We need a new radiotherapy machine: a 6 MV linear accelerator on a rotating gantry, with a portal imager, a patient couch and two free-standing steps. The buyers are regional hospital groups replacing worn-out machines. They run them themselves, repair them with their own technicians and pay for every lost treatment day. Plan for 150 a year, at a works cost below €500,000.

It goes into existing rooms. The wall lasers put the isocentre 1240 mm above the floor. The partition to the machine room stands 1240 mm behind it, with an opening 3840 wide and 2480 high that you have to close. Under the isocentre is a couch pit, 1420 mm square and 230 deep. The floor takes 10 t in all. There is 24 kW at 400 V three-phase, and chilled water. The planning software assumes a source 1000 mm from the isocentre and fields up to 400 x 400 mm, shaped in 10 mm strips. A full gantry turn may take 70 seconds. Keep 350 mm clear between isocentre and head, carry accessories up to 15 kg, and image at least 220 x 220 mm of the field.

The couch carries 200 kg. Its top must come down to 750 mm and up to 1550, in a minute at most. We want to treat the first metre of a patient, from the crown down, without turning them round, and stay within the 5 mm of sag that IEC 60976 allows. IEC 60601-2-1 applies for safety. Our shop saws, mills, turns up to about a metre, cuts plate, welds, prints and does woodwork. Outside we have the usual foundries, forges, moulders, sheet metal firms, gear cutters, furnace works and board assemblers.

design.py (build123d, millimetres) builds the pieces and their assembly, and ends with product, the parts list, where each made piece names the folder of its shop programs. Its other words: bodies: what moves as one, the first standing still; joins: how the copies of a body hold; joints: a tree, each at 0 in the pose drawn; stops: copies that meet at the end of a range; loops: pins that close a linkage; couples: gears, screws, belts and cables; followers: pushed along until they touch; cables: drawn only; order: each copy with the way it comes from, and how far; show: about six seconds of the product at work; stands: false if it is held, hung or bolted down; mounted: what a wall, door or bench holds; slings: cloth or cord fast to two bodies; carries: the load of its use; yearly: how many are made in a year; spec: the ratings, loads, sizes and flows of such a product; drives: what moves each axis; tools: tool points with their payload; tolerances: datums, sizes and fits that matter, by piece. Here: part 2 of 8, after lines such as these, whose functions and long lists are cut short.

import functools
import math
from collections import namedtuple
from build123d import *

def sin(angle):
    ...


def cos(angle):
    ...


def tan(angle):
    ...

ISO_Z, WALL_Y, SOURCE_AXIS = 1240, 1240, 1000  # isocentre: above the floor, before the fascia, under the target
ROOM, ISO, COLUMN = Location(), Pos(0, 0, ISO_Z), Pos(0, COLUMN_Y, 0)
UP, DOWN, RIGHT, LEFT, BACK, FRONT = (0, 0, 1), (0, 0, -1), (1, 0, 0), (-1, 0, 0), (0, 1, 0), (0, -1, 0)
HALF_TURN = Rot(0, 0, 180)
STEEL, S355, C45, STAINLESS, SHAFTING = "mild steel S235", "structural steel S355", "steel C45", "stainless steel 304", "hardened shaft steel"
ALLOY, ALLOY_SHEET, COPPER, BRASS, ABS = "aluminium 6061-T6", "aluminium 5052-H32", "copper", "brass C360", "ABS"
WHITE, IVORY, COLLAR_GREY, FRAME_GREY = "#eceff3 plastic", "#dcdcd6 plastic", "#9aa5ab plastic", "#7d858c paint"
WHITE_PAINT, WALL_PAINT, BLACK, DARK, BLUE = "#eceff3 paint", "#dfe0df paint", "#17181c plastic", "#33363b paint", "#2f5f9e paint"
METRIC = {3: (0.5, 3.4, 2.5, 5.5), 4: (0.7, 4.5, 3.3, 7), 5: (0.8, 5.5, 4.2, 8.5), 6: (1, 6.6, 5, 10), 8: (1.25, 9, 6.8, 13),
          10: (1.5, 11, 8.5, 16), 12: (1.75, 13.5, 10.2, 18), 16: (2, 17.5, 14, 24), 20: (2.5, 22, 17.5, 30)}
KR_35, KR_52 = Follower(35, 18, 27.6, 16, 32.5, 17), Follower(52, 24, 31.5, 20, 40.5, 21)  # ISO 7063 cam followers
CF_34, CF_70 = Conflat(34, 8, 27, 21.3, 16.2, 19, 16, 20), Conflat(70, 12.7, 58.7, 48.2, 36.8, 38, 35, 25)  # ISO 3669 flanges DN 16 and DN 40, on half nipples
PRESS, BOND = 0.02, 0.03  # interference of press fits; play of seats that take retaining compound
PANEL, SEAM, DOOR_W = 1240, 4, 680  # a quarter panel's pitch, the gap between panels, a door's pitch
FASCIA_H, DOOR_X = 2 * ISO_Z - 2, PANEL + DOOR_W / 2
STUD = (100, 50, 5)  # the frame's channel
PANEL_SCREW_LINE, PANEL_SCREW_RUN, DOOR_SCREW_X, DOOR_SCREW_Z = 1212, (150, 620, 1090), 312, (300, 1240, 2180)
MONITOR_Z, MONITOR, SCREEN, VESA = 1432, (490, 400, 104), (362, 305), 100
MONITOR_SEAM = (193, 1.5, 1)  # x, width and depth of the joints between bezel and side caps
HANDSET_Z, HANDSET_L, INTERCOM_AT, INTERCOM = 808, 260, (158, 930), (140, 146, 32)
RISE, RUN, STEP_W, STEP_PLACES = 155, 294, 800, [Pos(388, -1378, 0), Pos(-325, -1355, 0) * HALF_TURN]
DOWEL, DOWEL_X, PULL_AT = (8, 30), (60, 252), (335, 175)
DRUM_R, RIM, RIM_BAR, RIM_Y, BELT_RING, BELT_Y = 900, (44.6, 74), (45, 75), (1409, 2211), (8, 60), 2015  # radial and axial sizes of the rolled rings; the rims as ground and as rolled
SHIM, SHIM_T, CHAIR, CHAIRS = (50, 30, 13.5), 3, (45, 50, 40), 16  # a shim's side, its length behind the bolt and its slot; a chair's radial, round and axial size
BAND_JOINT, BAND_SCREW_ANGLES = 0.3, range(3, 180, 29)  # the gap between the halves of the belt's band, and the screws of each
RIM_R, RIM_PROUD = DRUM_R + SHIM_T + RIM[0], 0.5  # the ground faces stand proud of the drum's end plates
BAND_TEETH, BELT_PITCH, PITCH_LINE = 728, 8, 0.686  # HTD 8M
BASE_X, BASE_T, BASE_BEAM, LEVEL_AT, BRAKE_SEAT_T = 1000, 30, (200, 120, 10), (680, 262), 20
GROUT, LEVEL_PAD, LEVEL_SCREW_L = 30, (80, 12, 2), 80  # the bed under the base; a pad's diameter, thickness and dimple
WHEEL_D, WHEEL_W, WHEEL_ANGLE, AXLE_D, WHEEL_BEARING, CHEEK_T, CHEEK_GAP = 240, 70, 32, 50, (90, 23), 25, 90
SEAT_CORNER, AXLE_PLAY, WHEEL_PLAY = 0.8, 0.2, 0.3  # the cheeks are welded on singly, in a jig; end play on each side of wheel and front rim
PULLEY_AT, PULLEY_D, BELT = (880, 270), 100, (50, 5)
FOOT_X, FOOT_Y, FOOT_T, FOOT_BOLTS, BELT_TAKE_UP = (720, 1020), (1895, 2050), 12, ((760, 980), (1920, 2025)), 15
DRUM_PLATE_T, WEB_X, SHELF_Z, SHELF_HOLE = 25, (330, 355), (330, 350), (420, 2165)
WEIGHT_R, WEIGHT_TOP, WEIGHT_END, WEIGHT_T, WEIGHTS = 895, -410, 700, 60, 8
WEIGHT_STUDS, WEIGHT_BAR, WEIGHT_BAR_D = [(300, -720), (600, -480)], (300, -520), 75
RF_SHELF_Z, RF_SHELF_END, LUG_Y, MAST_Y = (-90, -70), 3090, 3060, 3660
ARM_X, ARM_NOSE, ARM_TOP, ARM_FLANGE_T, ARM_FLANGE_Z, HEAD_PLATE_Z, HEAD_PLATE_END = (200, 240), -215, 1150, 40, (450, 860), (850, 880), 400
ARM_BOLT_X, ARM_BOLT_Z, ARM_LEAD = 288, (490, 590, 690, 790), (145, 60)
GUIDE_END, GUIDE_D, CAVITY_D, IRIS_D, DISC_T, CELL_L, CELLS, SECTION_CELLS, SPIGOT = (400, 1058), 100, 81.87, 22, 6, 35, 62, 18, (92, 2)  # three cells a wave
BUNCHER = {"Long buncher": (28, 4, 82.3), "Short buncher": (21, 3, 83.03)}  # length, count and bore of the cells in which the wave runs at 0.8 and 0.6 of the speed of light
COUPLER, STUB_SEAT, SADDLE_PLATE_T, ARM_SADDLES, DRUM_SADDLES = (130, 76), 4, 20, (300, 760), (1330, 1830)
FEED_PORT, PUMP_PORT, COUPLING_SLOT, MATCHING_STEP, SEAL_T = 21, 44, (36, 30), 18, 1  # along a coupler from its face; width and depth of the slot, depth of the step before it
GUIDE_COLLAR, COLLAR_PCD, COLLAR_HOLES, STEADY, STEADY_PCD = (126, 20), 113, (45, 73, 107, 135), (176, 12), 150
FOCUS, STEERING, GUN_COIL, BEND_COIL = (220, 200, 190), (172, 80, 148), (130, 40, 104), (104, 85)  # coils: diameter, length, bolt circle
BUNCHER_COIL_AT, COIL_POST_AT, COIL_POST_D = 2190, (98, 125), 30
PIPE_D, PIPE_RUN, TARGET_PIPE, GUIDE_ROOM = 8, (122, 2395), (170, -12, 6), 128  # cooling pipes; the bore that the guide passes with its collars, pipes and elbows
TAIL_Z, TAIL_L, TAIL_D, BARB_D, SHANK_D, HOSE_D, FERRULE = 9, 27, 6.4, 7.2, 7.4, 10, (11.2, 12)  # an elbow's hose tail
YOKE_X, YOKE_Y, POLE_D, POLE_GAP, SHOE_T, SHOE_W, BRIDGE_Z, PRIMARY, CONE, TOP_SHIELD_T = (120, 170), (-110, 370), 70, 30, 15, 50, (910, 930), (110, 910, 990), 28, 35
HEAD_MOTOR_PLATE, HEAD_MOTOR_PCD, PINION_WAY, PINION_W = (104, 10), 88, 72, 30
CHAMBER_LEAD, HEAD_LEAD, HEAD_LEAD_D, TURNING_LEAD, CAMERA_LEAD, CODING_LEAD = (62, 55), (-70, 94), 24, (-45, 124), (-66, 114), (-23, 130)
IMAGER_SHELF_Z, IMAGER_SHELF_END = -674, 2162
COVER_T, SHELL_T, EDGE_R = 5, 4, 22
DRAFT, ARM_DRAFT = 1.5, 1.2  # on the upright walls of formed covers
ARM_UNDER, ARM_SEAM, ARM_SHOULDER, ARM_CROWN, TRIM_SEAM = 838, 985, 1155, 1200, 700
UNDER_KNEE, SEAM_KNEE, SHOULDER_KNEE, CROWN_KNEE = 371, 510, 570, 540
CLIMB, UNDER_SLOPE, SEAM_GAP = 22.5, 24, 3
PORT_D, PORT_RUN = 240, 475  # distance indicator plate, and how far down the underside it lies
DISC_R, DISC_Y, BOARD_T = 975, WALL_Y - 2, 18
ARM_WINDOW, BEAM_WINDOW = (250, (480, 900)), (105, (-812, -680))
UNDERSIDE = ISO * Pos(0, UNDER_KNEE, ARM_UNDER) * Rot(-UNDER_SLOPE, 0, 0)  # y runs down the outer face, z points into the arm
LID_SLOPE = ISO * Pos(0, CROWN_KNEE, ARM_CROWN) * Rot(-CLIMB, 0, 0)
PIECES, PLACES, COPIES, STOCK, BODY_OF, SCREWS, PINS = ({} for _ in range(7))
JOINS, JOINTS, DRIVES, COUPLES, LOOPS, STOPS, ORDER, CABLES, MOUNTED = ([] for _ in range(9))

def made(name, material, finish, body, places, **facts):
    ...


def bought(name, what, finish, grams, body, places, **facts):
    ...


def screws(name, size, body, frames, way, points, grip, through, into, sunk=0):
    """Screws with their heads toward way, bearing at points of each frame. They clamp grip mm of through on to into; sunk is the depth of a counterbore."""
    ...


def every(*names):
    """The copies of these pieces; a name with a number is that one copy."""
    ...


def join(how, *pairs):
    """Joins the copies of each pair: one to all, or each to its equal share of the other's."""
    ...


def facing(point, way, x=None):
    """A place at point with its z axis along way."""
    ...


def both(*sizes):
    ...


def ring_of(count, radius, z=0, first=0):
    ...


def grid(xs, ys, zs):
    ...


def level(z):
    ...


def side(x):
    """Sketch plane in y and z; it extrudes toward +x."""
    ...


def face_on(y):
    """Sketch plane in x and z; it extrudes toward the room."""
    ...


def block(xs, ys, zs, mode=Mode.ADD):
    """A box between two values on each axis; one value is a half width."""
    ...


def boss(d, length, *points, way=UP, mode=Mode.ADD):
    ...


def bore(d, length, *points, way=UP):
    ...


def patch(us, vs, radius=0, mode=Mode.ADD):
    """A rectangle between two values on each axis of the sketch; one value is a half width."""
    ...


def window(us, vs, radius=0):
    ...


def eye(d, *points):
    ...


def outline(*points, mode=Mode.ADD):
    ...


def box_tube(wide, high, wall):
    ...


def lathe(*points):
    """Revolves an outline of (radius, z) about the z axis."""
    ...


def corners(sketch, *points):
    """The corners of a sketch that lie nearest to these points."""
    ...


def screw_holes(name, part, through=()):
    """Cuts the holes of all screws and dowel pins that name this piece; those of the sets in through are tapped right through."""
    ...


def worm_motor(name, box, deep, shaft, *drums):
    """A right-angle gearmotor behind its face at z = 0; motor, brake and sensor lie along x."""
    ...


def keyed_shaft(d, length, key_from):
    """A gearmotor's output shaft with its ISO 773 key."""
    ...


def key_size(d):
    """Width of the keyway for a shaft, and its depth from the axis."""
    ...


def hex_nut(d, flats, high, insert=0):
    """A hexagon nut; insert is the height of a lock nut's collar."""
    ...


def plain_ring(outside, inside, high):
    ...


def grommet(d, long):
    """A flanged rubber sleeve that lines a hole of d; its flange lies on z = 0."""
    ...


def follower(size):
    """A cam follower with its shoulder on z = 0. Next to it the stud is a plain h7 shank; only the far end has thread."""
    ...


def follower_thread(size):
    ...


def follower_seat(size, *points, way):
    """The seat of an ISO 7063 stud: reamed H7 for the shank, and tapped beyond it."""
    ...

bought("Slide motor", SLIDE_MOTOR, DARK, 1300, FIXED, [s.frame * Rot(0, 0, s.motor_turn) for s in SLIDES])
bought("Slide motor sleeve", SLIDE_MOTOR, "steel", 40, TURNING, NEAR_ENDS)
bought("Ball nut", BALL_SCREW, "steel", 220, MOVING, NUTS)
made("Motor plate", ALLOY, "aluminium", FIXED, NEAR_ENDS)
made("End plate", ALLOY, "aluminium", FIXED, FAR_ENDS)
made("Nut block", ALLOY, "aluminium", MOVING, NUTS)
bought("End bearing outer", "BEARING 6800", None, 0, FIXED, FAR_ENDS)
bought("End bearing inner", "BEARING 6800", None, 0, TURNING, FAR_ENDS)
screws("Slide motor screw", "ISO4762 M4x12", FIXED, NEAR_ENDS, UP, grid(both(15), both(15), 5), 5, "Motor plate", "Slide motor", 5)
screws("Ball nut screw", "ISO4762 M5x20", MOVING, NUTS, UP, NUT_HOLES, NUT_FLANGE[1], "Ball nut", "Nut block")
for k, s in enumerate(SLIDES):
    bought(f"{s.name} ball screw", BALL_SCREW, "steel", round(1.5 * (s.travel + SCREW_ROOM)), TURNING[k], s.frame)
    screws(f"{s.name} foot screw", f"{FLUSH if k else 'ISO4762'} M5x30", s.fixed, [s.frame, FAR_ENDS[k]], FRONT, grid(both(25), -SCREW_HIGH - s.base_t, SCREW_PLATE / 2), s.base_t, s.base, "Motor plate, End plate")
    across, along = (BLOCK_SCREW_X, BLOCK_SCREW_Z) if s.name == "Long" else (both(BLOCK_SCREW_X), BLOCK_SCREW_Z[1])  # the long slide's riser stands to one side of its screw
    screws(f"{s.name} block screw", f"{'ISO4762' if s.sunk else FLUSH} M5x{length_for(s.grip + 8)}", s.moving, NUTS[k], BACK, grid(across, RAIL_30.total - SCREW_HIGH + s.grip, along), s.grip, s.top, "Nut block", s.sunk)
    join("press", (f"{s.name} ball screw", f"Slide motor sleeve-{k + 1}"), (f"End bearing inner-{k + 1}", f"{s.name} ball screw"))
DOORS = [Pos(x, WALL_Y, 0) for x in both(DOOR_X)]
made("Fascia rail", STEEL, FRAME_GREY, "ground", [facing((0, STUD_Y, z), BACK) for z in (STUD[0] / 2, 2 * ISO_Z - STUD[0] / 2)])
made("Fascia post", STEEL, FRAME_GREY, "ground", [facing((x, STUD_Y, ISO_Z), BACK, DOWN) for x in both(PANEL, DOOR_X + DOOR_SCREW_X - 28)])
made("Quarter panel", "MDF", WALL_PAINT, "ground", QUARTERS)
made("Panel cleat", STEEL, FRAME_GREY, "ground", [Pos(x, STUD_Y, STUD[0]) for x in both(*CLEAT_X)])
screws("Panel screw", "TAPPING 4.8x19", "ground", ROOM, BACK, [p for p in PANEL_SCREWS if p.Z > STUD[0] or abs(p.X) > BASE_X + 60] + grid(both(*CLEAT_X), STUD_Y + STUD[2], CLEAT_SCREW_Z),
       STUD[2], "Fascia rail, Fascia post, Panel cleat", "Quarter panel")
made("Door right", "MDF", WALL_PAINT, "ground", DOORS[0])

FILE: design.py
made("Door left", "MDF", WALL_PAINT, "ground", DOORS[1])
screws("Door screw", "TAPPING 4.8x19", "ground", DOORS, BACK, grid(both(DOOR_SCREW_X), BOARD_T + STUD[2], DOOR_SCREW_Z), STUD[2], "Fascia post", "Door right, Door left")
MONITOR_LEAD, HANDSET_LEAD = (0, MONITOR_Z - 110), (16, HANDSET_Z - 20)


def door(name, leads):
    """An end panel, screwed on from the machine room, which has its own door in the building's wall."""
    with BuildPart() as part:
        with BuildSketch(face_on(BOARD_T)):
            patch(DOOR_W / 2 - SEAM / 2, (SEAM / 2, FASCIA_H))
            eye(16, *leads)
        extrude(amount=BOARD_T)
        screw_holes(name, part)
    return part.part


def make_door_right():
    return door("Door right", [MONITOR_LEAD, INTERCOM_AT, HANDSET_LEAD])


def make_door_left():
    return door("Door left", [MONITOR_LEAD])


MONITORS = [d * facing((0, 0, MONITOR_Z), FRONT) for d in DOORS]
bought("Monitor", "19 inch LCD module 24 V 30 W, VESA 100", "#dfe4f5 plastic", 4500, "ground", MONITORS)
screws("Monitor screw", "ISO4762 M4x25", "ground", MONITORS, DOWN, grid(both(VESA / 2), both(VESA / 2), -BOARD_T), BOARD_T, "Door right, Door left", "Monitor")
made("Monitor housing", ABS, "#8d9092 plastic", "ground", MONITORS)


def make_monitor():
    with BuildPart() as part:
        block(75, 75, (0, 50))
        block(SCREEN[0] / 2 + 22, SCREEN[1] / 2 + 18, (50, MONITOR[2] - SHELL_T))
        screw_holes("Monitor", part)
    return part.part


@functools.cache
def rounded_box(wide, long, high, corner, edge, lean, inset):
    """The skin of a box cover that stands on z = 0, run on below its rim."""
    foot = inset - 25 * tan(lean)
    with BuildPart() as part:
        with BuildSketch(level(-25)):
            patch(wide / 2 - foot, long / 2 - foot, corner - foot)
        extrude(amount=high + 25 - inset, taper=lean)
        fillet(part.edges().group_by(Axis.Z)[-1], edge - inset)
    return part.part


def monitor_skin(inset):
    return rounded_box(*MONITOR, 20, 10, 2 * DRAFT, inset)


def make_monitor_housing():
    with BuildPart() as part:
        add(monitor_skin(0))
        add(monitor_skin(SHELL_T), mode=Mode.SUBTRACT)
        block(400, 400, (1, 200), Mode.INTERSECT)
        with BuildSketch(level(MONITOR[2])):
            patch(SCREEN[0] / 2, SCREEN[1] / 2, 6)
        extrude(amount=-10, mode=Mode.SUBTRACT)
        seam_x, wide, deep = MONITOR_SEAM
        for x in both(seam_x):
            block((x - wide / 2, x + wide / 2), MONITOR[1] / 2, (MONITOR[2] - deep, MONITOR[2]), Mode.SUBTRACT)
    return part.part


HOOKS = [d * facing((0, 0, HANDSET_Z), FRONT) for d in DOORS]
HOOK_Y, HANDSET_W = (150, 235), 50
made("Handset holder", "PETG", IVORY, "ground", HOOKS)
screws("Holder screw", "TAPPING 3.5x16", "ground", HOOKS, UP, grid(0, (HOOK_Y[0] + 15, HOOK_Y[1] - 15), 4), 4, "Handset holder", "Door right, Door left")
made("Handset", "PETG", IVORY, "ground", HOOKS[0] * Pos(0, 0, 8))
bought("Handset keypad", "membrane keypad with hold-to-run keys, thumbwheels and bus interface, 24 V", "#66717f plastic", 60, "ground", HOOKS[0] * Pos(0, 160, 34))


def make_handset_holder():
    with BuildPart() as part:
        block(HANDSET_W / 2 + 9, HOOK_Y, (0, 4))
        for s in (1, -1):
            cheek = (s * (HANDSET_W / 2 + 1), s * (HANDSET_W / 2 + 9))
            block(cheek, HOOK_Y, (4, 42))
            block(cheek, (HOOK_Y[1], HOOK_Y[1] + 6), (37, 42))  # the nib that the handset is lifted over
        screw_holes("Handset holder", part)
    return part.part


def make_handset():
    """It hangs by its shoulders on the cheeks of the holder."""
    w = HANDSET_W / 2
    with BuildPart() as part:
        with BuildSketch() as plan:
            outline((-w + 6, 0), (w - 6, 0), (w, 110), (w, HOOK_Y[1]), (w + 8, HOOK_Y[1]), (w + 6, HANDSET_L), (-w - 6, HANDSET_L), (-w - 8, HOOK_Y[1]), (-w, HOOK_Y[1]), (-w, 110))
            fillet(corners(plan, (-w, 0), (w, 0), (w, HANDSET_L), (-w, HANDSET_L)), 10)
        extrude(amount=28)
        chamfer(part.faces().sort_by(Axis.Z)[-1].edges(), 1.5)
        block(19.3, (74.7, 245.3), (26, 28), Mode.SUBTRACT)
        bore(8, 100, (0, 0, 14), way=BACK)
        bore(6, 17, (0, 92, 11))
    return part.part


def make_handset_keypad():
    with BuildPart() as part:
        block(19, 85, (0, 2))
        boss(11, 4, *grid(both(9), (-60, -35, -10, 15, 40, 65), 0))
        boss(5.6, 14, (0, -68, 0), way=DOWN)  # its socket
    return part.part


bought("Intercom", "wall intercom station 24 V", "#c9c9c6 plastic", 450, "ground", DOORS[0] * facing((INTERCOM_AT[0], 0, INTERCOM_AT[1]), FRONT))
screws("Intercom screw", "ISO4762 M4x25", "ground", PLACES["Intercom"], DOWN, grid(both(42), 0, -BOARD_T), BOARD_T, "Door right", "Intercom")


def make_intercom():
    wide, high, deep = INTERCOM
    with BuildPart() as part:
        block(wide / 2, high / 2, (0, deep))
        fillet(part.edges().filter_by(Axis.Z), 8)
        bore(84, 2, (-20, 22, deep - 2))
        with Locations((-20, 22, deep - 5)):  # the loudspeaker's grille
            bore(4, 3, *ring_of(6, 11), *ring_of(12, 22), *ring_of(18, 33))
        block((5, 58), (-56, -32), (deep, deep + 3))
        screw_holes("Intercom", part)
    return part.part


# ---------------------------------------------------------------- steps
STEP_BODIES, STEP_IN, TREAD_W = ["right steps", "left steps"], STEP_W - 2 * BOARD_T, RUN + BOARD_T
TREADS = [Pos(k * RUN, 0, (3 - k) * RISE - BOARD_T) for k in range(3)]
DOWELS = [(t.position.X + x, t.position.Z + BOARD_T / 2) for t in TREADS for x in DOWEL_X]
LAMINATE = "#e3dfd2 paint"


def on_steps(places):
    return [b for b in STEP_BODIES for _ in places], [s * p for s in STEP_PLACES for p in places]


made("Step side near", "plywood", "#d3c9b4 paint", *on_steps([Pos(0, -STEP_IN / 2, 0)]))
made("Step side far", "plywood", "#d3c9b4 paint", *on_steps([Pos(0, STEP_IN / 2, 0)]))
made("Step tread", "plywood", LAMINATE, *on_steps(TREADS))
made("Step riser", "plywood", "#cfcbb9 paint", *on_steps([Pos((k + 1) * RUN, 0, (2 - k) * RISE) for k in range(3)]))
made("Step back", "plywood", "#d3c9b4 paint", *on_steps([ROOM]))
bought("Step dowel", "fluted beech dowel 8 x 30", "beech", 1, *on_steps([facing((x, s * (STEP_IN / 2 + 11), z), (0, -s, 0)) for s in (-1, 1) for x, z in DOWELS]), material="beech")
bought("Step pull", "aluminium shell pull 130 mm", "#aeb3c0 paint", 80, *on_steps([facing((PULL_AT[0], s * STEP_W / 2, PULL_AT[1]), (0, s, 0), (-s, 0, 0)) for s in (-1, 1)]))
screws("Pull screw", "ISO7380 M4x25", [b for b in STEP_BODIES for _ in range(2)], PLACES["Step pull"], DOWN, grid(both(48), 10, -BOARD_T), BOARD_T, "Step side near, Step side far", "Step pull")


def step_side(name, way):
    with BuildPart() as part:
        with BuildSketch(Plane.XZ) as stair:
            noses = [(TREAD_W + k * RUN, (3 - k - j) * RISE) for k in range(3) for j in (0, 1)]
            outline((0, 0), (0, 3 * RISE), *noses)
            fillet(corners(stair, noses[1], noses[3]), 5.5)  # the cutter's radius
        extrude(amount=-way * BOARD_T)
        bore(DOWEL[0], 12, *[(x, 0, z) for x, z in DOWELS], way=(0, way, 0))
        screw_holes(name, part)
    return part.part


def make_step_side_near():
    return step_side("Step side near", -1)


def make_step_side_far():
    return step_side("Step side far", 1)


def make_step_tread():
    with BuildPart() as part:
        block((0, TREAD_W), STEP_IN / 2, (0, BOARD_T))
        for s in (1, -1):
            bore(DOWEL[0], 21, *grid(DOWEL_X, s * STEP_IN / 2, BOARD_T / 2), way=(0, -s, 0))
    return part.part


def make_step_riser():
    with BuildPart() as part:
        block((0, BOARD_T), STEP_IN / 2, (0, RISE - BOARD_T))
    return part.part


def make_step_back():
    with BuildPart() as part:
        block((0, BOARD_T), STEP_IN / 2, (0, 3 * RISE - BOARD_T))
    return part.part


def make_step_dowel():
    with BuildPart() as part:
        boss(DOWEL[0] - 0.1, DOWEL[1])
        chamfer(part.edges().filter_by(GeomType.CIRCLE), 1)
    return part.part


def make_step_pull():
    with BuildPart() as part:
        with BuildSketch(Plane.YZ):
            outline((24, 0), (20, 14), (-22, 26), (-24, 23), (0, 12), (0, 0))
        extrude(amount=65, both=True)
        screw_holes("Step pull", part)
    return part.part


MOUNTED += ["Fascia rail-1"]  # the top rail is anchored too, to the ceiling
join("weld", ("Fascia rail-1", "Fascia post"), ("Fascia rail-2", "Fascia post"), ("Fascia rail-1", "Panel cleat"))
join("glue", ("Monitor housing", "Monitor"), ("Handset keypad", "Handset"))  # adhesive foam tape
join("rests", ("Handset", "Handset holder-1"))
for k in range(2):
    for board in (f"Step side near-{k + 1}", f"Step side far-{k + 1}"):
        join("glue", *[(board, c) for c in every("Step tread")[3 * k:3 * k + 3] + every("Step riser")[3 * k:3 * k + 3] + [f"Step back-{k + 1}"]])
    for j, dowel in enumerate(every("Step dowel")[12 * k:12 * k + 12]):
        join("glue", (dowel, f"Step side {'near' if j < 6 else 'far'}-{k + 1}"), (dowel, f"Step tread-{3 * k + j % 6 // 2 + 1}"))
join("glue", ("Step riser", "Step tread"))


# ---------------------------------------------------------------- base, wheels and gantry drive
BEAM_Z, AXLE_Z = BASE_T + BASE_BEAM[1], ISO_Z - (RIM_R + WHEEL_D / 2) * cos(WHEEL_ANGLE)
AXLES = [facing((x, y, AXLE_Z), way) for y, way in zip(RIM_Y, (FRONT, BACK)) for x in both((RIM_R + WHEEL_D / 2) * sin(WHEEL_ANGLE))]
WHEELS = [f"wheel {k}" for k in (1, 2, 3, 4)]
SEATS = [a * t * Pos(0, 0, WHEEL_W / 2) for a in AXLES for t in (ROOM, Rot(180, 0, 0))]
made("Base plate", STEEL, FRAME_GREY, "ground", Pos(0, sum(RIM_Y) / 2, 0))
made("Base beam", S355, FRAME_GREY, "ground", [Pos(0, y, BASE_T + BASE_BEAM[1] / 2) for y in RIM_Y])
made("Wheel cheek", S355, FRAME_GREY, "ground", [Pos(a.position) * Pos(0, y, 0) for a in AXLES for y in both((CHEEK_GAP + CHEEK_T) / 2)])
made("Wheel", C45, "steel", WHEELS, AXLES)
bought("Wheel bearing outer", "sealed spherical roller bearing 22210", "steel", 380, [w for w in WHEELS for _ in "ab"], SEATS)
bought("Wheel bearing inner", "sealed spherical roller bearing 22210", "steel", 220, "ground", SEATS)
made("Wheel spacer", C45, "steel", "ground", SEATS)
made("Wheel axle", "alloy steel 42CrMo4", "steel", "ground", AXLES)
made("Axle cap", STEEL, "zinc steel", "ground", [a * Pos(0, 0, -CHEEK_GAP / 2 - CHEEK_T - 2 * WHEEL_PLAY - 8) for a in AXLES])
screws("Axle screw", "ISO4762 M12x30", "ground", PLACES["Axle cap"], DOWN, [(0, 0, 0)], 8, "Axle cap", "Wheel axle")
# The base stands in a recess of the floor. Four screws on pads level it by 10 mm up or down; it is then grouted and anchored.
LEVELLERS = [Pos(x, sum(RIM_Y) / 2 + y, BASE_T) for x in both(LEVEL_AT[0]) for y in both(LEVEL_AT[1])]
bought("Levelling nut", "ISO4032 M20", None, 0, "ground", LEVELLERS)
made("Levelling pad", STEEL, "zinc steel", "ground", [p * Pos(0, 0, -BASE_T - GROUT) for p in LEVELLERS])
LEVEL_HEAD = LEVEL_PAD[1] - LEVEL_PAD[2] - GROUT + LEVEL_SCREW_L - BASE_T
screws("Levelling screw", f"ISO4017 M20x{LEVEL_SCREW_L}", "ground", LEVELLERS, UP, [(0, 0, LEVEL_HEAD)], LEVEL_HEAD, "Levelling nut", "Base plate")
ROLLER_Z = ISO_Z - RIM_R - 3
made("Roller block", STEEL, FRAME_GREY, "ground", Pos(0, RIM_Y[0], BEAM_Z))
bought("Guide roller", "cam follower KR 52, sealed", "steel", 460, "ground", [Pos(0, RIM_Y[0] + y, ROLLER_Z) for y in both(RIM[1] / 2 + KR_52.d / 2 + WHEEL_PLAY)], threads=follower_thread(KR_52))
# The rim brake holds the drum without the belt: 2 x 0.35 x 8 kN x 0.925 m = 5200 N m. It is drawn freed.
made("Brake seat", STEEL, FRAME_GREY, "ground", Pos(0, RIM_Y[1], BEAM_Z))
bought("Rim brake", "spring-applied caliper brake 8 kN on its pedestal, freed by 24 V 60 W", DARK, 12500, "ground", Pos(0, RIM_Y[1], BEAM_Z + BRAKE_SEAT_T))
screws("Rim brake bolt", "ISO4762 M12x30", "ground", PLACES["Rim brake"], UP, grid(both(62), both(65), 15), 15, "Rim brake", "Brake seat")
GANTRY_MOTOR = facing((PULLEY_AT[0], BELT_Y - 55, PULLEY_AT[1]), BACK, LEFT)
GANTRY_DRIVE = "DC servo worm gearmotor 180 V 750 W, 150:1, with spring brake, tachometer and hand-wind shaft"
made("Drive bracket", STEEL, FRAME_GREY, "ground", GANTRY_MOTOR)
# The jack screw pushes the drive's foot along its slots to tension the belt; the four bolts then clamp it.
made("Drive foot", STEEL, FRAME_GREY, "ground", Pos(0, 0, BASE_T))
bought("Foot washer", "ISO7089 M16", None, 0, "ground", [Pos(p) for p in grid(*FOOT_BOLTS, BASE_T + FOOT_T)])
screws("Foot bolt", "ISO4762 M16x40", "ground", PLACES["Foot washer"], UP, [(0, 0, 3)], FOOT_T + 3, "Foot washer", "Base plate")
JACK = facing((FOOT_X[0], GANTRY_MOTOR.position.Y + 10, BASE_T + 35), LEFT)
made("Jack block", STEEL, FRAME_GREY, "ground", JACK * Pos(0, 0, BELT_TAKE_UP))
screws("Jack screw", "ISO4017 M12x70", "ground", JACK, UP, [(0, 0, 70)], 40 - BELT_TAKE_UP, "Jack nut", "Jack block")
bought("Jack nut", "ISO4032 M12", None, 0, "ground", JACK * Pos(0, 0, BELT_TAKE_UP + 30))
bought("Gantry motor", GANTRY_DRIVE, BLUE, 36000, "ground", GANTRY_MOTOR)
bought("Gantry motor shaft", GANTRY_DRIVE, "steel", 900, "gantry pulley", GANTRY_MOTOR)
screws("Gantry motor bolt", "ISO4762 M10x25", "ground", GANTRY_MOTOR, UP, grid(both(60), both(60), 9), 9, "Drive bracket", "Gantry motor", 11)
bought("Gantry pulley", "timing pulley HTD 8M, 40 teeth, 50 wide", "blackened steel", 2800, "gantry pulley", GANTRY_MOTOR * Pos(0, 0, 55))
# The belt is threaded round the standing drum and closed by cross pins through its interlocked ends, so it is renewed without lifting anything. Its pull is 3800 N at most.
# It is drawn without its joint, and it, the pulley and the drum's band are drawn without their teeth and grooves
bought("Gantry belt", "open-length timing belt HTD 8M, 50 wide, steel cord, with a pinned joint for 4700 N", "black rubber", 2100, "ground", ISO * Pos(0, BELT_Y, 0), material="rubber")
# The angle unit is geared to the rear end of the gearmotor's output shaft, which is drawn blind
bought("Angle unit", "geared position unit: coarse, fine and check potentiometers, two cam limit switches, 10 V", DARK, 1200, "ground", GANTRY_MOTOR * Pos(0, 0, -130) * Rot(180, 0, 0))
screws("Angle unit screw", "ISO4762 M6x20", "ground", PLACES["Angle unit"], UP, grid(both(56), 0, 8), 8, "Angle unit", "Gantry motor")

def make_base_plate():
    with BuildPart() as part:
        with BuildSketch():
            patch(BASE_X + 30, (RIM_Y[1] - RIM_Y[0] + BASE_BEAM[0]) / 2, 30)
            window(560, 200, 80)
            eye(26, *[(s * x, y) for s in (1, -1) for x, y in ((620, 260), (620, -260), (970, -80), (970, -260))])  # anchors
        extrude(amount=BASE_T)
        screw_holes("Base plate", part, ["Foot bolt", "Levelling screw"])
    return part.part


def make_levelling_nut():
    return hex_nut(20, 30, 18)


def make_levelling_pad():
    d, thick, dimple = LEVEL_PAD
    with BuildPart() as part:
        boss(d, thick)
        bore(20.5, dimple, (0, 0, thick - dimple))
    return part.part


def make_base_beam():
    with BuildPart() as part:
        with BuildSketch(Plane.YZ):
            box_tube(*BASE_BEAM)
        extrude(amount=BASE_X, both=True)
    return part.part


def make_wheel_cheek():
    with BuildPart() as part:
        with BuildSketch(face_on(CHEEK_T / 2)) as cheek:
            outline((-120, BEAM_Z - AXLE_Z), (120, BEAM_Z - AXLE_Z), (48, 58), (-48, 58))
            fillet(cheek.vertices().group_by(Axis.Y)[-1], 45)
            eye(AXLE_D + AXLE_PLAY)
        extrude(amount=CHEEK_T)
    return part.part


def make_wheel():
    r, w, seat, deep = WHEEL_D / 2, WHEEL_W / 2, (WHEEL_BEARING[0] - 2 * PRESS) / 2, WHEEL_BEARING[1]
    half = [(seat - 4, w - deep), (seat - SEAT_CORNER, w - deep), (seat, w - deep + SEAT_CORNER), (seat, w - 1), (seat + 1, w), (r - 2, w), (r, w - 2)]
    with BuildPart() as part:
        lathe(*half, *[(x, -z) for x, z in half[::-1]])
    return part.part


def make_wheel_bearing_outer():
    r, w = WHEEL_BEARING[0] / 2, WHEEL_BEARING[1]
    with BuildPart() as part:
        lathe((r, 0), (r, 1.1 - w), (r - 1.1, -w), (33.04, -w), (36.04, -w / 2), (33.04, 0))
    return part.part


def make_wheel_bearing_inner():
    w = WHEEL_BEARING[1]
    with BuildPart() as part:
        lathe((AXLE_D / 2, 0), (AXLE_D / 2, -w), (33, -w), (36, -w / 2), (33, 0))
    return part.part


def make_wheel_spacer():
    return plain_ring(60, AXLE_D + 0.2, (CHEEK_GAP - WHEEL_W) / 2 - WHEEL_PLAY)


def make_wheel_axle():
    """Its end stands proud of the cheek, so that the cap is clamped on to the axle alone."""
    r, half = AXLE_D / 2 - 0.015, CHEEK_GAP / 2 + CHEEK_T
    end = -half - 2 * WHEEL_PLAY
    with BuildPart() as part:
        lathe((0, end), (r - 1, end), (r, end + 1), (r, half), (32, half), (32, half + 9), (31, half + 10), (0, half + 10))
        screw_holes("Wheel axle", part)
    return part.part


def make_axle_cap():
    with BuildPart() as part:
        boss(64, 8)
        screw_holes("Axle cap", part)
    return part.part


def make_roller_block():
    high = ROLLER_Z - BEAM_Z
    with BuildPart() as part:
        block(30, 95, (0, high))
        follower_seat(KR_52, *[(0, p.position.Y - RIM_Y[0], high) for p in PLACES["Guide roller"]], way=DOWN)
    return part.part


def make_guide_roller():
    return follower(KR_52)


def make_brake_seat():
    with BuildPart() as part:
        with BuildSketch():
            patch(85, 85, 10)
        extrude(amount=BRAKE_SEAT_T)
        screw_holes("Brake seat", part, ["Rim brake bolt"])
    return part.part


def make_rim_brake():
    tread = ISO_Z - RIM_R - BEAM_Z - BRAKE_SEAT_T
    with BuildPart() as part:
        block(80, 82, (0, 15))
        block(40, 22, (15, tread - 50))
        block(40, 82, (tread - 50, tread + 42))
        block(40, RIM[1] / 2 + 1, (tread - 8, tread + 42), Mode.SUBTRACT)
        boss(76, 70, (0, 82, tread), way=BACK)  # spring pack and magnet
        screw_holes("Rim brake", part)
    return part.part


def make_drive_bracket():
    (near, far), low = (PULLEY_AT[0] - x for x in FOOT_X), BASE_T + FOOT_T - PULLEY_AT[1]
    with BuildPart() as part:
        with BuildSketch() as web:
            outline((far, low), (near, low), (near, low + 50), (85, 85), (-85, 85))
            fillet(web.vertices().group_by(Axis.Y)[-1], 15)
            eye(44)
        extrude(amount=20)
        screw_holes("Drive bracket", part)
    return part.part


def make_drive_foot():
    with BuildPart() as part:
        with BuildSketch():
            patch(FOOT_X, FOOT_Y, 10)
            with Locations(*grid(*FOOT_BOLTS, 0)):
                SlotCenterToCenter(2 * BELT_TAKE_UP, METRIC[16][1], mode=Mode.SUBTRACT)
        extrude(amount=FOOT_T)
    return part.part


def make_foot_washer():
    return plain_ring(30, 17, 3)


def make_jack_block():
    with BuildPart() as part:
        block(30, (JACK.position.Z - BASE_T - 60, JACK.position.Z - BASE_T), (0, 30))
        screw_holes("Jack block", part, ["Jack screw"])
    return part.part


def make_jack_nut():
    return hex_nut(12, 18, 10.8)


def make_gantry_motor():
    return worm_motor("Gantry motor", 160, 130, 30, (90, 30), (115, 210), (105, 60), (60, 45))


def make_gantry_motor_shaft():
    return keyed_shaft(30, 84, 26)


def make_gantry_pulley():
    r, w = PULLEY_D / 2, BELT[0] / 2 + 2
    with BuildPart() as part:
        lathe((15 - PRESS / 2, -w - 3), (r + 8, -w - 3), (r + 8, -w), (r, -w), (r, w), (r + 8, w), (r + 8, w + 3), (15 - PRESS / 2, w + 3))
        block((0, key_size(30)[1]), key_size(30)[0] / 2, 40, Mode.SUBTRACT)
    return part.part


def belt_run(grow):
    """All that lies within the belt round the drum's ring and the pulley."""
    big, small, centre = BAND_R + grow, PULLEY_D / 2 + grow, Vector(PULLEY_AT[0], PULLEY_AT[1] - ISO_Z)
    line, open_by = math.degrees(math.atan2(centre.Y, centre.X)), math.degrees(math.acos((big - small) / centre.length))
    a, b, along = (Vector(cos(line + t), sin(line + t)) for t in (open_by, -open_by, 0))
    return Face(Wire([Edge.make_three_point_arc(a * big, -along * big, b * big), Edge.make_line(b * big, centre + b * small),
                      Edge.make_three_point_arc(centre + b * small, centre + along * small, centre + a * small), Edge.make_line(centre + a * small, a * big)]))


def make_gantry_belt():
    with BuildPart() as part:
        with BuildSketch(Plane.XZ):
            add(belt_run(BELT[1]))
            add(belt_run(0), mode=Mode.SUBTRACT)
        extrude(amount=BELT[0] / 2, both=True)
    return part.part


def make_angle_unit():
    with BuildPart() as part:
        block(66, 42, (0, 8))
        block(45, 42, (8, 45))
        boss(24, 30, *grid((-28, 0, 28), 0, 45))
        screw_holes("Angle unit", part)
    return part.part


# ---------------------------------------------------------------- drum
DRUM_FRONT, DRUM_BACK = RIM_Y[0] - RIM[1] / 2 + RIM_PROUD, RIM_Y[1] + RIM[1] / 2 - RIM_PROUD
BAY_Y, DRUM_MID = (DRUM_FRONT + DRUM_PLATE_T, DRUM_BACK - DRUM_PLATE_T), sum(RIM_Y) / 2
BAY_HALF, GUIDE_WINDOW = (BAY_Y[1] - BAY_Y[0]) / 2, (165, (515, 805))
# No lathe here swings the drum, so no weld touches its rims. Once it is welded and stress relieved, each rim is set true to 0.15 by a dial gauge on shims of 0 to 6 mm
# and bolted to its chairs, which are drilled from it; both are then ground in one setting. The halves of the belt's band are set true in the same way
made("Drum rim", S355, "steel", "gantry", [ISO * facing((0, y, 0), way) for y, way in zip(RIM_Y, (BACK, FRONT))])
RIM_CHAIRS = [ISO * facing((0, y, 0), way) * Rot(0, 0, 360 * (k + 0.5) / CHAIRS) * Pos(DRUM_R, 0, CHAIR[2] / 2) for y, way in zip(BAY_Y, (BACK, FRONT)) for k in range(CHAIRS)]
made("Rim chair", S355, FRAME_GREY, "gantry", RIM_CHAIRS)
screws("Rim bolt", "ISO4762 M12x70", "gantry", RIM_CHAIRS, LEFT, [(-CHAIR[0], 0, 0)], CHAIR[0] + SHIM_T, "Rim chair", "Drum rim")
made("Belt ring", STEEL, FRAME_GREY, "gantry", ISO * facing((0, BELT_Y, 0), BACK))
BAND_R, BAND_INSIDE, BAND_GRIP = BAND_TEETH * BELT_PITCH / math.tau - PITCH_LINE, DRUM_R + BELT_RING[0] + SHIM_T, 5  # the screws' heads lie sunk below the grooves
bought("Drum band", f"half of a split timing pulley rim HTD 8M, {BAND_TEETH} grooves in all, 60 wide, aluminium", "aluminium", 6800, "gantry", [PLACES["Belt ring"][0] * Rot(0, 0, a) for a in (135, -45)])
BAND_SEATS = [half * Rot(0, 0, a) * Pos(DRUM_R + BELT_RING[0], 0, 0) for half in PLACES["Drum band"] for a in BAND_SCREW_ANGLES]
screws("Band screw", "ISO4762 M6x16", "gantry", BAND_SEATS, RIGHT, [(SHIM_T + BAND_GRIP, 0, 0)], SHIM_T + BAND_GRIP, "Drum band", "Belt ring", BAND_R - BAND_INSIDE - BAND_GRIP + 0.5)
bought("Shim", f"pack of slotted stainless machinery shims {SHIM[0]} x {SHIM[0]}, {SHIM_T} thick", "stainless steel", 48, "gantry", RIM_CHAIRS + BAND_SEATS, material=STAINLESS)
made("Drum front", S355, FRAME_GREY, "gantry", [ISO * Pos(0, DRUM_FRONT + DRUM_PLATE_T / 2, 0) * t for t in (ROOM, HALF_TURN)])
made("Drum back", S355, FRAME_GREY, "gantry", [ISO * Pos(0, DRUM_BACK - DRUM_PLATE_T / 2, 0) * t for t in (ROOM, HALF_TURN)],
     threads=[{"male": False, "d": 20, "pitch": 2.5, "from": [x, -DRUM_PLATE_T / 2, z], "to": [x, DRUM_PLATE_T / 2, z]} for x, z in WEIGHT_STUDS])
made("Drum web", S355, FRAME_GREY, "gantry", [ISO * Pos(x, DRUM_MID, 0) for x in both(sum(WEB_X) / 2)])
made("Drum shelf", STEEL, FRAME_GREY, "gantry", [ISO * Pos(0, DRUM_MID, z) * Rot(0, a, 0) for a in (0, 180) for z in both(sum(SHELF_Z) / 2)])
made("Imager shelf", STEEL, FRAME_GREY, "gantry", ISO * Pos(0, 0, IMAGER_SHELF_Z))
made("Source shelf", STEEL, FRAME_GREY, "gantry", ISO * Pos(0, DRUM_BACK, RF_SHELF_Z[0]))
made("Source gusset", STEEL, FRAME_GREY, "gantry", [ISO * Pos(x, DRUM_BACK, RF_SHELF_Z[0]) for x in (-120, 300, 790)])
screws("Source shelf bolt", "ISO4762 M10x35", "gantry", PLACES["Source gusset"], UP, grid(0, (50, 260, 470), 20), 20, "Source shelf", "Source gusset")
made("Cable lug", STEEL, FRAME_GREY, ["gantry", "ground"], [ISO * Pos(0, y, 0) for y in (LUG_Y, MAST_Y)])
# The slabs hang on two bars that are welded into the drum; the studs clamp them, on faces that are masked from the paint.
made("Counterweight", STEEL, "#b5342c paint", "gantry", [ISO * Pos(0, DRUM_BACK + (k + 1) * WEIGHT_T, 0) for k in range(WEIGHTS)])
WEIGHT_BARS = [(x, WEIGHT_BAR[1]) for x in both(WEIGHT_BAR[0])]
made("Weight bar", S355, "steel", "gantry", [ISO * facing((x, BAY_Y[1], z), BACK) for x, z in WEIGHT_BARS])
STUD_L, STACK_END = WEIGHTS * WEIGHT_T + 60, DRUM_BACK + WEIGHTS * WEIGHT_T
STUDS = [(s * x, z) for x, z in WEIGHT_STUDS for s in (1, -1)]
bought("Weight stud", f"ROD M20x{STUD_L} 8.8", None, 0, "gantry", [ISO * facing((x, BAY_Y[1] + STUD_L, z), BACK) for x, z in STUDS])
bought("Weight washer", "ISO7089 M20", None, 0, "gantry", [ISO * facing((x, STACK_END, z), BACK) for x, z in STUDS])
bought("Weight nut", "ISO7040 M20", None, 0, "gantry", [ISO * facing((x, STACK_END + 3, z), BACK) for x, z in STUDS])


def hoop(wall, wide, inside=DRUM_R):
    with BuildPart() as part:
        with BuildSketch():
            Circle(inside + wall)
            eye(2 * inside)
        extrude(amount=wide / 2, both=True)
    return part.part


def make_drum_rim():
    with BuildPart() as part:
        add(hoop(*RIM, DRUM_R + SHIM_T))
        screw_holes("Drum rim", part)
    return part.part


def make_rim_chair():
    """Its top carries on the edge of the drum's end plate."""
    deep, wide, long = CHAIR
    with BuildPart() as part:
        with BuildSketch():
            with Locations((-DRUM_R, 0)):
                Circle(DRUM_R)
            patch((-deep, 0), wide / 2, mode=Mode.INTERSECT)
        extrude(amount=long / 2, both=True)
        screw_holes("Rim chair", part)
    return part.part


def make_shim():
    """It is drawn as one leaf, bent to its seat"""
    long, behind, slot = SHIM
    with BuildPart() as part:
        with Locations((-DRUM_R, 0, long / 2 - behind)):
            add(hoop(SHIM_T - 3 * BOND, long, DRUM_R + BOND))
        block(long, long / 2, long, Mode.INTERSECT)
        with BuildSketch(Plane.YZ), Locations((0, long / 2)):
            SlotCenterToCenter(long, slot, rotation=90)
        extrude(amount=long, both=True, mode=Mode.SUBTRACT)
    return part.part


def make_belt_ring():
    with BuildPart() as part:
        add(hoop(*BELT_RING))
        screw_holes("Belt ring", part)
    return part.part


def make_drum_band():
    """Its grooves are those of a pulley, so that the belt's teeth go into them. The halves are laid on from outside, and butt."""
    inside = BAND_INSIDE + 3 * BOND
    with BuildPart() as part:
        add(hoop(BAND_R - inside, BELT_RING[1], inside))
        block(RIM_R, (BAND_JOINT / 2, RIM_R), BELT_RING[1], Mode.INTERSECT)
        screw_holes("Drum band", part)
    return part.part


def half_disc():
    Circle(DRUM_R)
    patch((0, DRUM_R), DRUM_R, mode=Mode.INTERSECT)


def make_drum_front():
    with BuildPart() as part:
        with BuildSketch(face_on(DRUM_PLATE_T / 2)):
            half_disc()
            window(*GUIDE_WINDOW, 30)
            window(*BEAM_WINDOW, 15)
            window((470, 720), 250, 60)
            eye(300)
        extrude(amount=DRUM_PLATE_T)
        screw_holes("Drum front", part, ["Arm bolt"])
    return part.part


def make_drum_back():
    with BuildPart() as part:
        with BuildSketch(face_on(DRUM_PLATE_T / 2)):
            half_disc()
            window(260, (-20, 640), 60)
            window((430, 730), (-20, 280), 60)
            window(115, (-815, -470), 20)
            eye(20, *WEIGHT_STUDS)
            eye(WEIGHT_BAR_D + 0.4, WEIGHT_BAR)
        extrude(amount=DRUM_PLATE_T)
    return part.part


def make_drum_web():
    with BuildPart() as part:
        with BuildSketch(side(-DRUM_PLATE_T / 2)):
            patch(BAY_HALF, math.floor(math.sqrt(DRUM_R ** 2 - WEB_X[1] ** 2)))
            eye(260, (-190, 0), (190, 0))
            eye(200, (-140, -500), (170, 690))
            eye(120, (160, -560), (-330, 720))
        extrude(amount=DRUM_PLATE_T)
        screw_holes("Drum web", part)
    return part.part


def make_drum_shelf():
    with BuildPart() as part:
        with BuildSketch(level((SHELF_Z[0] - SHELF_Z[1]) / 2)):
            patch((WEB_X[1], math.floor(math.sqrt(DRUM_R ** 2 - SHELF_Z[1] ** 2))), BAY_HALF)
            eye(70, (SHELF_HOLE[0], SHELF_HOLE[1] - DRUM_MID))
            window((440, 740), (-190, 70), 40)
            window((520, 760), (200, 330), 40)
        extrude(amount=SHELF_Z[1] - SHELF_Z[0])
        screw_holes("Drum shelf", part)
    return part.part


def make_imager_shelf():
    with BuildPart() as part:
        with BuildSketch():
            patch(WEB_X[0], (BAY_Y[0], IMAGER_SHELF_END))
            for s in (1, -1):
                window((s * 140, s * 270), (BAY_Y[0] + 120, IMAGER_SHELF_END - 120), 40)
        extrude(amount=20)
        screw_holes("Imager shelf", part)
    return part.part


def make_source_shelf():
    long = RF_SHELF_END - DRUM_BACK
    with BuildPart() as part:
        with BuildSketch():
            outline((-160, 0), (820, 0), (820, 580), (340, 580), (80, long), (-160, long))
            window((-60, 240), (80, 300), 40)
        extrude(amount=RF_SHELF_Z[1] - RF_SHELF_Z[0])
        screw_holes("Source shelf", part)
    return part.part


def make_source_gusset():
    with BuildPart() as part:
        with BuildSketch(side(-10)):
            outline((0, 0), (560, 0), (560, -40), (20, -150), (0, -150))
        extrude(amount=20)
        screw_holes("Source gusset", part)
    return part.part


def make_cable_lug():
    with BuildPart() as part:
        with BuildSketch(face_on(7.5)) as lug:
            patch(65, (RF_SHELF_Z[1], 65))
            fillet(lug.vertices().group_by(Axis.Y)[-1], 40)
            eye(90)
        extrude(amount=15)
    return part.part


def make_counterweight():
    """One end is cut short, for the magnetron on that side."""
    with BuildPart() as part:
        with BuildSketch(Plane.XZ) as slab:
            Circle(WEIGHT_R)
            patch((-WEIGHT_R, WEIGHT_END), (-WEIGHT_R, WEIGHT_TOP), mode=Mode.INTERSECT)
            fillet(slab.vertices().group_by(Axis.Y)[-1], 30)
            window(BEAM_WINDOW[0], (-WEIGHT_R - 10, BEAM_WINDOW[1][1] + 10), 20)
            eye(24, *STUDS)
            eye(WEIGHT_BAR_D + 2, *WEIGHT_BARS)
        extrude(amount=WEIGHT_T)
    return part.part


def make_weight_bar():
    with BuildPart() as part:
        boss(WEIGHT_BAR_D, STACK_END - BAY_Y[1] + 15)
    return part.part


def make_weight_stud():
    with BuildPart() as part:
        boss(20, STUD_L, way=DOWN)
        chamfer(part.edges().filter_by(GeomType.CIRCLE), 0.6)
    return part.part


def make_weight_washer():
    return plain_ring(37, 21, 3)


def make_weight_nut():
    return hex_nut(20, 30, 18, 6)


MOUNTED += every("Base plate", "Levelling pad")  # both are grouted into the floor
join("weld", ("Base plate", "Base beam"), ("Base beam", "Wheel cheek"), ("Base beam-1", "Roller block"), ("Base beam-2", "Brake seat"), ("Base plate", "Jack block"), ("Drive foot", "Drive bracket"))
join("press", ("Wheel", "Wheel bearing outer"), ("Gantry pulley", "Gantry motor shaft"))
for chair, place in zip(every("Rim chair"), RIM_CHAIRS):
    join("weld", (chair, every("Drum front" if place.position.Y < DRUM_MID else "Drum back")[place.position.X < 0]))
join("weld", ("Drum front-1", "Drum front-2"), ("Drum back-1", "Drum back-2"), ("Drum front", "Drum web"), ("Drum back", "Drum web"),
     ("Drum web", "Drum shelf"), ("Drum front", "Drum shelf"), ("Drum back", "Drum shelf"), ("Imager shelf", "Drum web"), ("Belt ring", "Drum web"), ("Drum back", "Weight bar"),
     ("Drum back-2", "Source gusset-1"), ("Drum back-1", "Source gusset-2"), ("Drum back-1", "Source gusset-3"), ("Source shelf", "Cable lug-1"))


# ---------------------------------------------------------------- arm
ARM_ROOT, ARM_FLOOR, LID_INNER = DRUM_FRONT - ARM_FLANGE_T, ARM_UNDER + COVER_T, ARM_CROWN - COVER_T
GUIDE = ISO * facing((0, *GUIDE_END), (0, cos(CLIMB), -sin(CLIMB)))  # z runs back along the guide, y points down
LID_OVER_GUIDE = -(GUIDE.inverse() * LID_SLOPE).position.Y
made("Arm side", S355, FRAME_GREY, "gantry", [ISO * Pos(x, 0, 0) for x in both(sum(ARM_X) / 2)])
made("Arm flange", S355, FRAME_GREY, "gantry", ISO * Pos(0, DRUM_FRONT, 0))
made("Head plate", S355, FRAME_GREY, "gantry", ISO * Pos(0, 0, HEAD_PLATE_Z[0]))
made("Arm saddle", STEEL, FRAME_GREY, "gantry", [GUIDE * Pos(0, 0, s) for s in ARM_SADDLES])
made("Drum saddle", STEEL, FRAME_GREY, "gantry", [GUIDE * Pos(0, 0, s) for s in DRUM_SADDLES])
made("Indicator bar", STEEL, FRAME_GREY, "gantry", UNDERSIDE * Pos(0, PORT_RUN, COVER_T))
screws("Arm bolt", "ISO4762 M20x65", "gantry", ISO, FRONT, grid(both(ARM_BOLT_X), ARM_ROOT, ARM_BOLT_Z), ARM_FLANGE_T, "Arm flange", "Drum front")
bought("Distance indicator", "optical distance indicator, 24 V 20 W projector with aiming mirror", DARK, 500, "gantry", PLACES["Indicator bar"][0] * Pos(0, 0, 20))
screws("Indicator screw", "ISO4762 M5x20", "gantry", PLACES["Distance indicator"], UP, grid(both(36), 0, 8), 8, "Distance indicator", "Indicator bar")
bought("Head grommet", f"rubber sleeve grommet {HEAD_LEAD_D}", "black rubber", 5, "gantry", [ISO * Pos(*p, HEAD_PLATE_Z[1]) for p in (CHAMBER_LEAD, HEAD_LEAD)], material="rubber")
# What stops the beam comes finished from the sinter works and the lead foundry: tungsten alloy of 18 g/cm3, which passes 0.7 % through a leaf, and lead of 11.
TUNGSTEN, LEAD = "sintered tungsten heavy alloy W95NiFe", "cast antimonial lead in a steel jacket, with steel bushes"
bought("Side shield", f"side shielding block, {LEAD}", "#c9a227 paint", 82900, "gantry", [ISO * Pos(0, 70, 0) * t for t in (ROOM, HALF_TURN)])
bought("Front shield", f"front shielding block, {LEAD}", "#c9a227 paint", 54000, "gantry", ISO * Pos(0, ARM_NOSE, 0))
screws("Side shield bolt", "ISO4762 M12x70", "gantry", PLACES["Side shield"], RIGHT, grid(ARM_X[1] + 46, both(190), (930, 1060)), 46, "Side shield", "Arm side", 14)
screws("Front shield bolt", "ISO4762 M12x45", "gantry", PLACES["Front shield"], FRONT, grid(both(sum(ARM_X) / 2), -26, (920, 1070)), 26, "Front shield", "Arm side", 14)


def make_arm_side():
    knee, heel = UNDER_KNEE + 15, 490
    with BuildPart() as part:
        with BuildSketch(side((ARM_X[0] - ARM_X[1]) / 2)):
            outline((ARM_NOSE, ARM_FLOOR), (knee, ARM_FLOOR), (knee + (ARM_FLOOR - heel) / tan(UNDER_SLOPE), heel), (ARM_ROOT, heel),
                    (ARM_ROOT, ARM_TOP - (ARM_ROOT - CROWN_KNEE) * tan(CLIMB)), (CROWN_KNEE, ARM_TOP), (ARM_NOSE + 30, ARM_TOP), (ARM_NOSE, ARM_TOP - 30))
            window(110, (ARM_FLOOR - 20, HEAD_PLATE_Z[0]), 10)  # room for the collimator's gear
            eye(110, (880, 840))
        extrude(amount=ARM_X[1] - ARM_X[0])
        screw_holes("Arm side", part)
    return part.part

def make_arm_flange():
    with BuildPart() as part:
        with BuildSketch(Plane.XZ) as flange:
            patch(ARM_BOLT_X + 40, ARM_FLANGE_Z)
            chamfer(flange.vertices().group_by(Axis.Y)[-1], 70)
            window(*GUIDE_WINDOW, 30)
        extrude(amount=ARM_FLANGE_T)
        screw_holes("Arm flange", part)
    return part.part


def make_head_plate():
    with BuildPart() as part:
        with BuildSketch():
            patch(ARM_X[0], (ARM_NOSE, HEAD_PLATE_END))
            eye(76)  # passes the whole cone of the beam
            eye(HEAD_LEAD_D, CHAMBER_LEAD, HEAD_LEAD)
            eye(PINION_WAY, (0, HEAD_MOTOR_Y))
        extrude(amount=HEAD_PLATE_Z[1] - HEAD_PLATE_Z[0])
        screw_holes("Head plate", part, ["Yoke toe bolt", "Head drive screw"])
    return part.part


def make_head_grommet():
    return grommet(HEAD_LEAD_D, HEAD_PLATE_Z[1] - HEAD_PLATE_Z[0])


def make_arm_saddle():
    """It ties the arm's sides, carries the guide and a coil, and takes two screws of the top cover."""
    top = COVER_T - LID_OVER_GUIDE
    with BuildPart() as part:
        with BuildSketch():
            outline((-ARM_X[0], 170), (ARM_X[0], 170), (ARM_X[0], -130), (90, -130), (60, top), (-60, top), (-90, -130), (-ARM_X[0], -130))
            eye(GUIDE_ROOM)
            eye(56, *[(x, y) for x in both(ARM_LEAD[0]) for y in both(ARM_LEAD[1])])
        extrude(amount=SADDLE_PLATE_T)
        screw_holes("Arm saddle", part, ["Steady screw"])
    return part.part


def make_drum_saddle():
    with BuildPart() as part:
        with BuildSketch():
            patch(WEB_X[0], 150)
            eye(GUIDE_ROOM)
            for s in (1, -1):
                window((s * 120, s * 260), 95, 28)
        extrude(amount=SADDLE_PLATE_T)
        screw_holes("Drum saddle", part, ["Steady screw"])
    return part.part


def make_indicator_bar():
    with BuildPart() as part:
        block(ARM_X[0], 50, (0, 20))
        bore(32, 20)
        screw_holes("Indicator bar", part, ["Indicator screw", "Indicator plate screw"])
    return part.part


def make_distance_indicator():
    with BuildPart() as part:
        block(44, 28, (0, 8))
        boss(52, 62)
        screw_holes("Distance indicator", part)
    return part.part


def make_side_shield():
    with BuildPart() as part:
        with BuildSketch(side(ARM_X[1])):
            patch(260, (866, 1110), 25)
        extrude(amount=60)
        screw_holes("Side shield", part)
    return part.part


def make_front_shield():
    with BuildPart() as part:
        with BuildSketch(Plane.XZ):
            patch(ARM_X[1], (862, 1120), 20)
        extrude(amount=40)
        screw_holes("Front shield", part)
    return part.part


# ---------------------------------------------------------------- accelerating guide and microwave source
# Each kind of cell has the bore that puts its 120 degree mode at 2856 MHz. Pass bands: guide 2837 to 2863, long buncher 2832 to 2864, short buncher 2824 to 2866 MHz.
CELL_KINDS = {"Guide cell": (CELL_L, CELLS, CAVITY_D), **BUNCHER}
CELLS_END = COUPLER[1]
for kind, (long, count, _) in CELL_KINDS.items():
    made(kind, COPPER, "copper", "gantry", [GUIDE * Pos(0, 0, CELLS_END + k * long) for k in range(count)])
    CELLS_END += count * long
INPUT, OUTPUT, PIPE_X = GUIDE * Pos(0, 0, CELLS_END), GUIDE * Pos(0, 0, COUPLER[1]) * Rot(180, 0, 0), (GUIDE_D + PIPE_D) / 2
made("Output coupler", COPPER, "copper", "gantry", OUTPUT)
made("Input coupler", COPPER, "copper", "gantry", INPUT)
made("Coupler iris", COPPER, "copper", "gantry", INPUT * Pos(0, 0, -SPIGOT[1]))


def port(way, x=None):
    """A port in a coupler's own frame: the beam's at its end, the wave's on its right, and those of the vacuum on its other sides."""
    return facing((0, 0, COUPLER[1]) if way == UP else Vector(way) * COUPLER[0] / 2 + Vector(0, 0, FEED_PORT if way == RIGHT else PUMP_PORT), way, x)


def on_circle(pcd, z, *angles):
    return [(pcd / 2 * cos(a), pcd / 2 * sin(a), z) for a in angles]


# The guide is finished, tuned, leak-tested and baked at 150 C on the bench, with its output coupler bolted on. That is then taken off under dry nitrogen,
# and the guide slides through saddles and coils from behind. It comes out the same way, so that a coil is changed without cutting the vacuum wall.
made("Guide flange", STAINLESS, "stainless steel", "gantry", [GUIDE * Pos(0, 0, s) for s in (DRUM_SADDLES[1], COUPLER[1])])
bought("Coupler seal", f"silver-plated metal face seal {GUIDE_D} x {SPIGOT[0]}", "steel", 9, "gantry", OUTPUT, material=COPPER)
screws("Coupler screw", "ISO4762 M6x90", "gantry", OUTPUT, UP, on_circle(COLLAR_PCD, COUPLER[1], *both(*COLLAR_HOLES)), COUPLER[1], "Output coupler", "Guide flange")
# The rear pair of steadies is screwed to the guide's flange and holds it; the front pair lets it grow with heat.
STEADIES = [frame * t for frame in (GUIDE * Pos(0, 0, DRUM_SADDLES[1] + SADDLE_PLATE_T), GUIDE * Pos(0, 0, ARM_SADDLES[0]) * Rot(180, 0, 0)) for t in (ROOM, HALF_TURN)]
made("Guide steady", STAINLESS, "stainless steel", "gantry", STEADIES)
screws("Steady screw", "ISO4762 M8x25", "gantry", STEADIES, UP, on_circle(STEADY_PCD, STEADY[1], *both(67.5)), STEADY[1], "Guide steady", "Drum saddle, Arm saddle")
screws("Guide flange screw", "ISO4762 M6x25", "gantry", STEADIES[:2], UP, on_circle(COLLAR_PCD, STEADY[1], *both(COLLAR_HOLES[0])), STEADY[1], "Guide steady", "Guide flange")
made("Guide pipe", COPPER, "copper", "gantry", [GUIDE * Pos(x, 0, PIPE_RUN[0]) for x in both(PIPE_X)])
ELBOWS = [GUIDE * facing((x, 0, z), way, BACK) for x in both(PIPE_X) for z, way in zip(PIPE_RUN, (DOWN, UP))]
ELBOWS += [ISO * facing((s * TARGET_PIPE[0] / 2, TARGET_PIPE[1], PRIMARY[2] + TARGET_PIPE[2]), (s, 0, 0), BACK) for s in (1, -1)]
bought("Pipe elbow", "brass solder elbow for 8 mm pipe with a barbed tail for 6 mm hose, 16 bar", "brass", 10, "gantry", ELBOWS)
bought("Hose ferrule", f"stainless crimp ferrule for {HOSE_D} mm hose", "stainless steel", 2, "gantry", [p * facing((TAIL_L - FERRULE[1] - 1, 0, TAIL_Z), RIGHT) for p in ELBOWS], material=STAINLESS)
# The third focus coil lies over the bunchers, where the beam is slow, and the gun coil carries its field on over the input coupler to the anode.
FOCUS_AT = [GUIDE * Pos(0, 0, s) for s in (ARM_SADDLES[1] + SADDLE_PLATE_T, DRUM_SADDLES[0] + SADDLE_PLATE_T, BUNCHER_COIL_AT)]
STEERING_AT = [GUIDE * Pos(0, 0, ARM_SADDLES[0] + SADDLE_PLATE_T), GUIDE * Pos(0, 0, DRUM_SADDLES[0]) * Rot(0, 180, 0)]
bought("Focus coil", f"potted water-cooled solenoid {FOCUS[0]} x {GUIDE_ROOM} x {FOCUS[1]} with hose unions, 30 V 15 A", "#8a3a22 paint", 37000, "gantry", FOCUS_AT)
bought("Steering coil", f"potted steering coil set {STEERING[0]} x {GUIDE_ROOM} x {STEERING[1]}, 12 V 1 A", "#8a3a22 paint", 4500, "gantry", STEERING_AT)
bought("Gun coil", f"potted lens coil {GUN_COIL[0]} x {CF_70.d + 4} x {GUN_COIL[1]}, 12 V 2 A", "#8a3a22 paint", 2300, "gantry", INPUT * port(UP))
made("Coil plate", ALLOY, "aluminium", "gantry", FOCUS_AT[2] * Pos(0, 0, -SADDLE_PLATE_T))
COIL_POSTS, COIL_POST_L = [GUIDE * Pos(p) for p in grid(*map(both, COIL_POST_AT), DRUM_SADDLES[1] + SADDLE_PLATE_T)], BUNCHER_COIL_AT - DRUM_SADDLES[1] - 2 * SADDLE_PLATE_T
made("Coil post", STEEL, "zinc steel", "gantry", COIL_POSTS)
screws("Coil post bolt", "ISO4762 M12x40", "gantry", COIL_POSTS, DOWN, [(0, 0, -SADDLE_PLATE_T)], SADDLE_PLATE_T, "Drum saddle", "Coil post")
screws("Coil plate bolt", "ISO4762 M12x40", "gantry", COIL_POSTS, UP, [(0, 0, COIL_POST_L + SADDLE_PLATE_T)], SADDLE_PLATE_T, "Coil plate", "Coil post")
screws("Focus screw", "ISO4762 M8x35", "gantry", FOCUS_AT, DOWN, ring_of(4, FOCUS[2] / 2, -SADDLE_PLATE_T, 45), SADDLE_PLATE_T, "Arm saddle, Drum saddle, Coil plate", "Focus coil")
screws("Steering screw", "ISO4762 M6x25", "gantry", STEERING_AT, DOWN, ring_of(4, STEERING[2] / 2, 7 - SADDLE_PLATE_T, 45), SADDLE_PLATE_T - 7, "Arm saddle, Drum saddle", "Steering coil", 7)
screws("Gun coil screw", "ISO4762 M5x55", "gantry", PLACES["Gun coil"], UP, ring_of(4, GUN_COIL[2] / 2, GUN_COIL[1], 45), GUN_COIL[1], "Gun coil", "Input coupler")
# The vacuum is all metal and ceramic: brazed half nipples with copper gaskets, and brazed windows. It is roughed and baked out through the valve.
SMALL_PORTS = [OUTPUT * port(BACK, RIGHT), INPUT * port(FRONT, RIGHT), INPUT * port(LEFT, BACK), OUTPUT * port(UP)]
SMALL_FACES, GUN_FACE = [p * Pos(0, 0, CF_34.stand) for p in SMALL_PORTS], INPUT * port(UP) * Pos(0, 0, CF_70.stand)
bought("Small nipple", "stainless half nipple CF34, tapped M4", "stainless steel", 50, "gantry", SMALL_FACES, material=STAINLESS)
bought("Gun nipple", "stainless half nipple CF70, tapped M6", "stainless steel", 290, "gantry", GUN_FACE, material=STAINLESS)
bought("Small gasket", "copper gasket CF34", "copper", 2.7, "gantry", [p * Pos(0, 0, -1) for p in SMALL_FACES], material=COPPER)
bought("Gun gasket", "copper gasket CF70", "copper", 13, "gantry", GUN_FACE * Pos(0, 0, -1), material=COPPER)
bought("Electron gun", "diode electron gun 50 kV on a CF70 flange, heater 6 V 8 A, potted in an earthed can with a screened socket", "stainless steel", 2500, "gantry", GUN_FACE)
screws("Gun screw", "ISO4762 M6x25", "gantry", GUN_FACE, UP, ring_of(6, CF_70.pcd / 2, CF_70.thick), CF_70.thick, "Electron gun", "Gun nipple")
bought("Ion pump", "ion pump 8 l/s, 5 kV, on a CF34 flange", "stainless steel", 3500, "gantry", SMALL_FACES[:2])
bought("Roughing valve", "all-metal angle valve CF34, shut, with its outer port blanked", "stainless steel", 420, "gantry", SMALL_FACES[2])
bought("Flight bellows", "edge-welded stainless bellows on a CF34 flange with a weld cuff, 3 mm of travel each way", "stainless steel", 75, "gantry", SMALL_FACES[3], material=STAINLESS)
screws("Port screw", "ISO4762 M4x16", "gantry", SMALL_FACES, UP, ring_of(6, CF_34.pcd / 2, CF_34.thick), CF_34.thick, "Ion pump, Roughing valve, Flight bellows", "Small nipple")
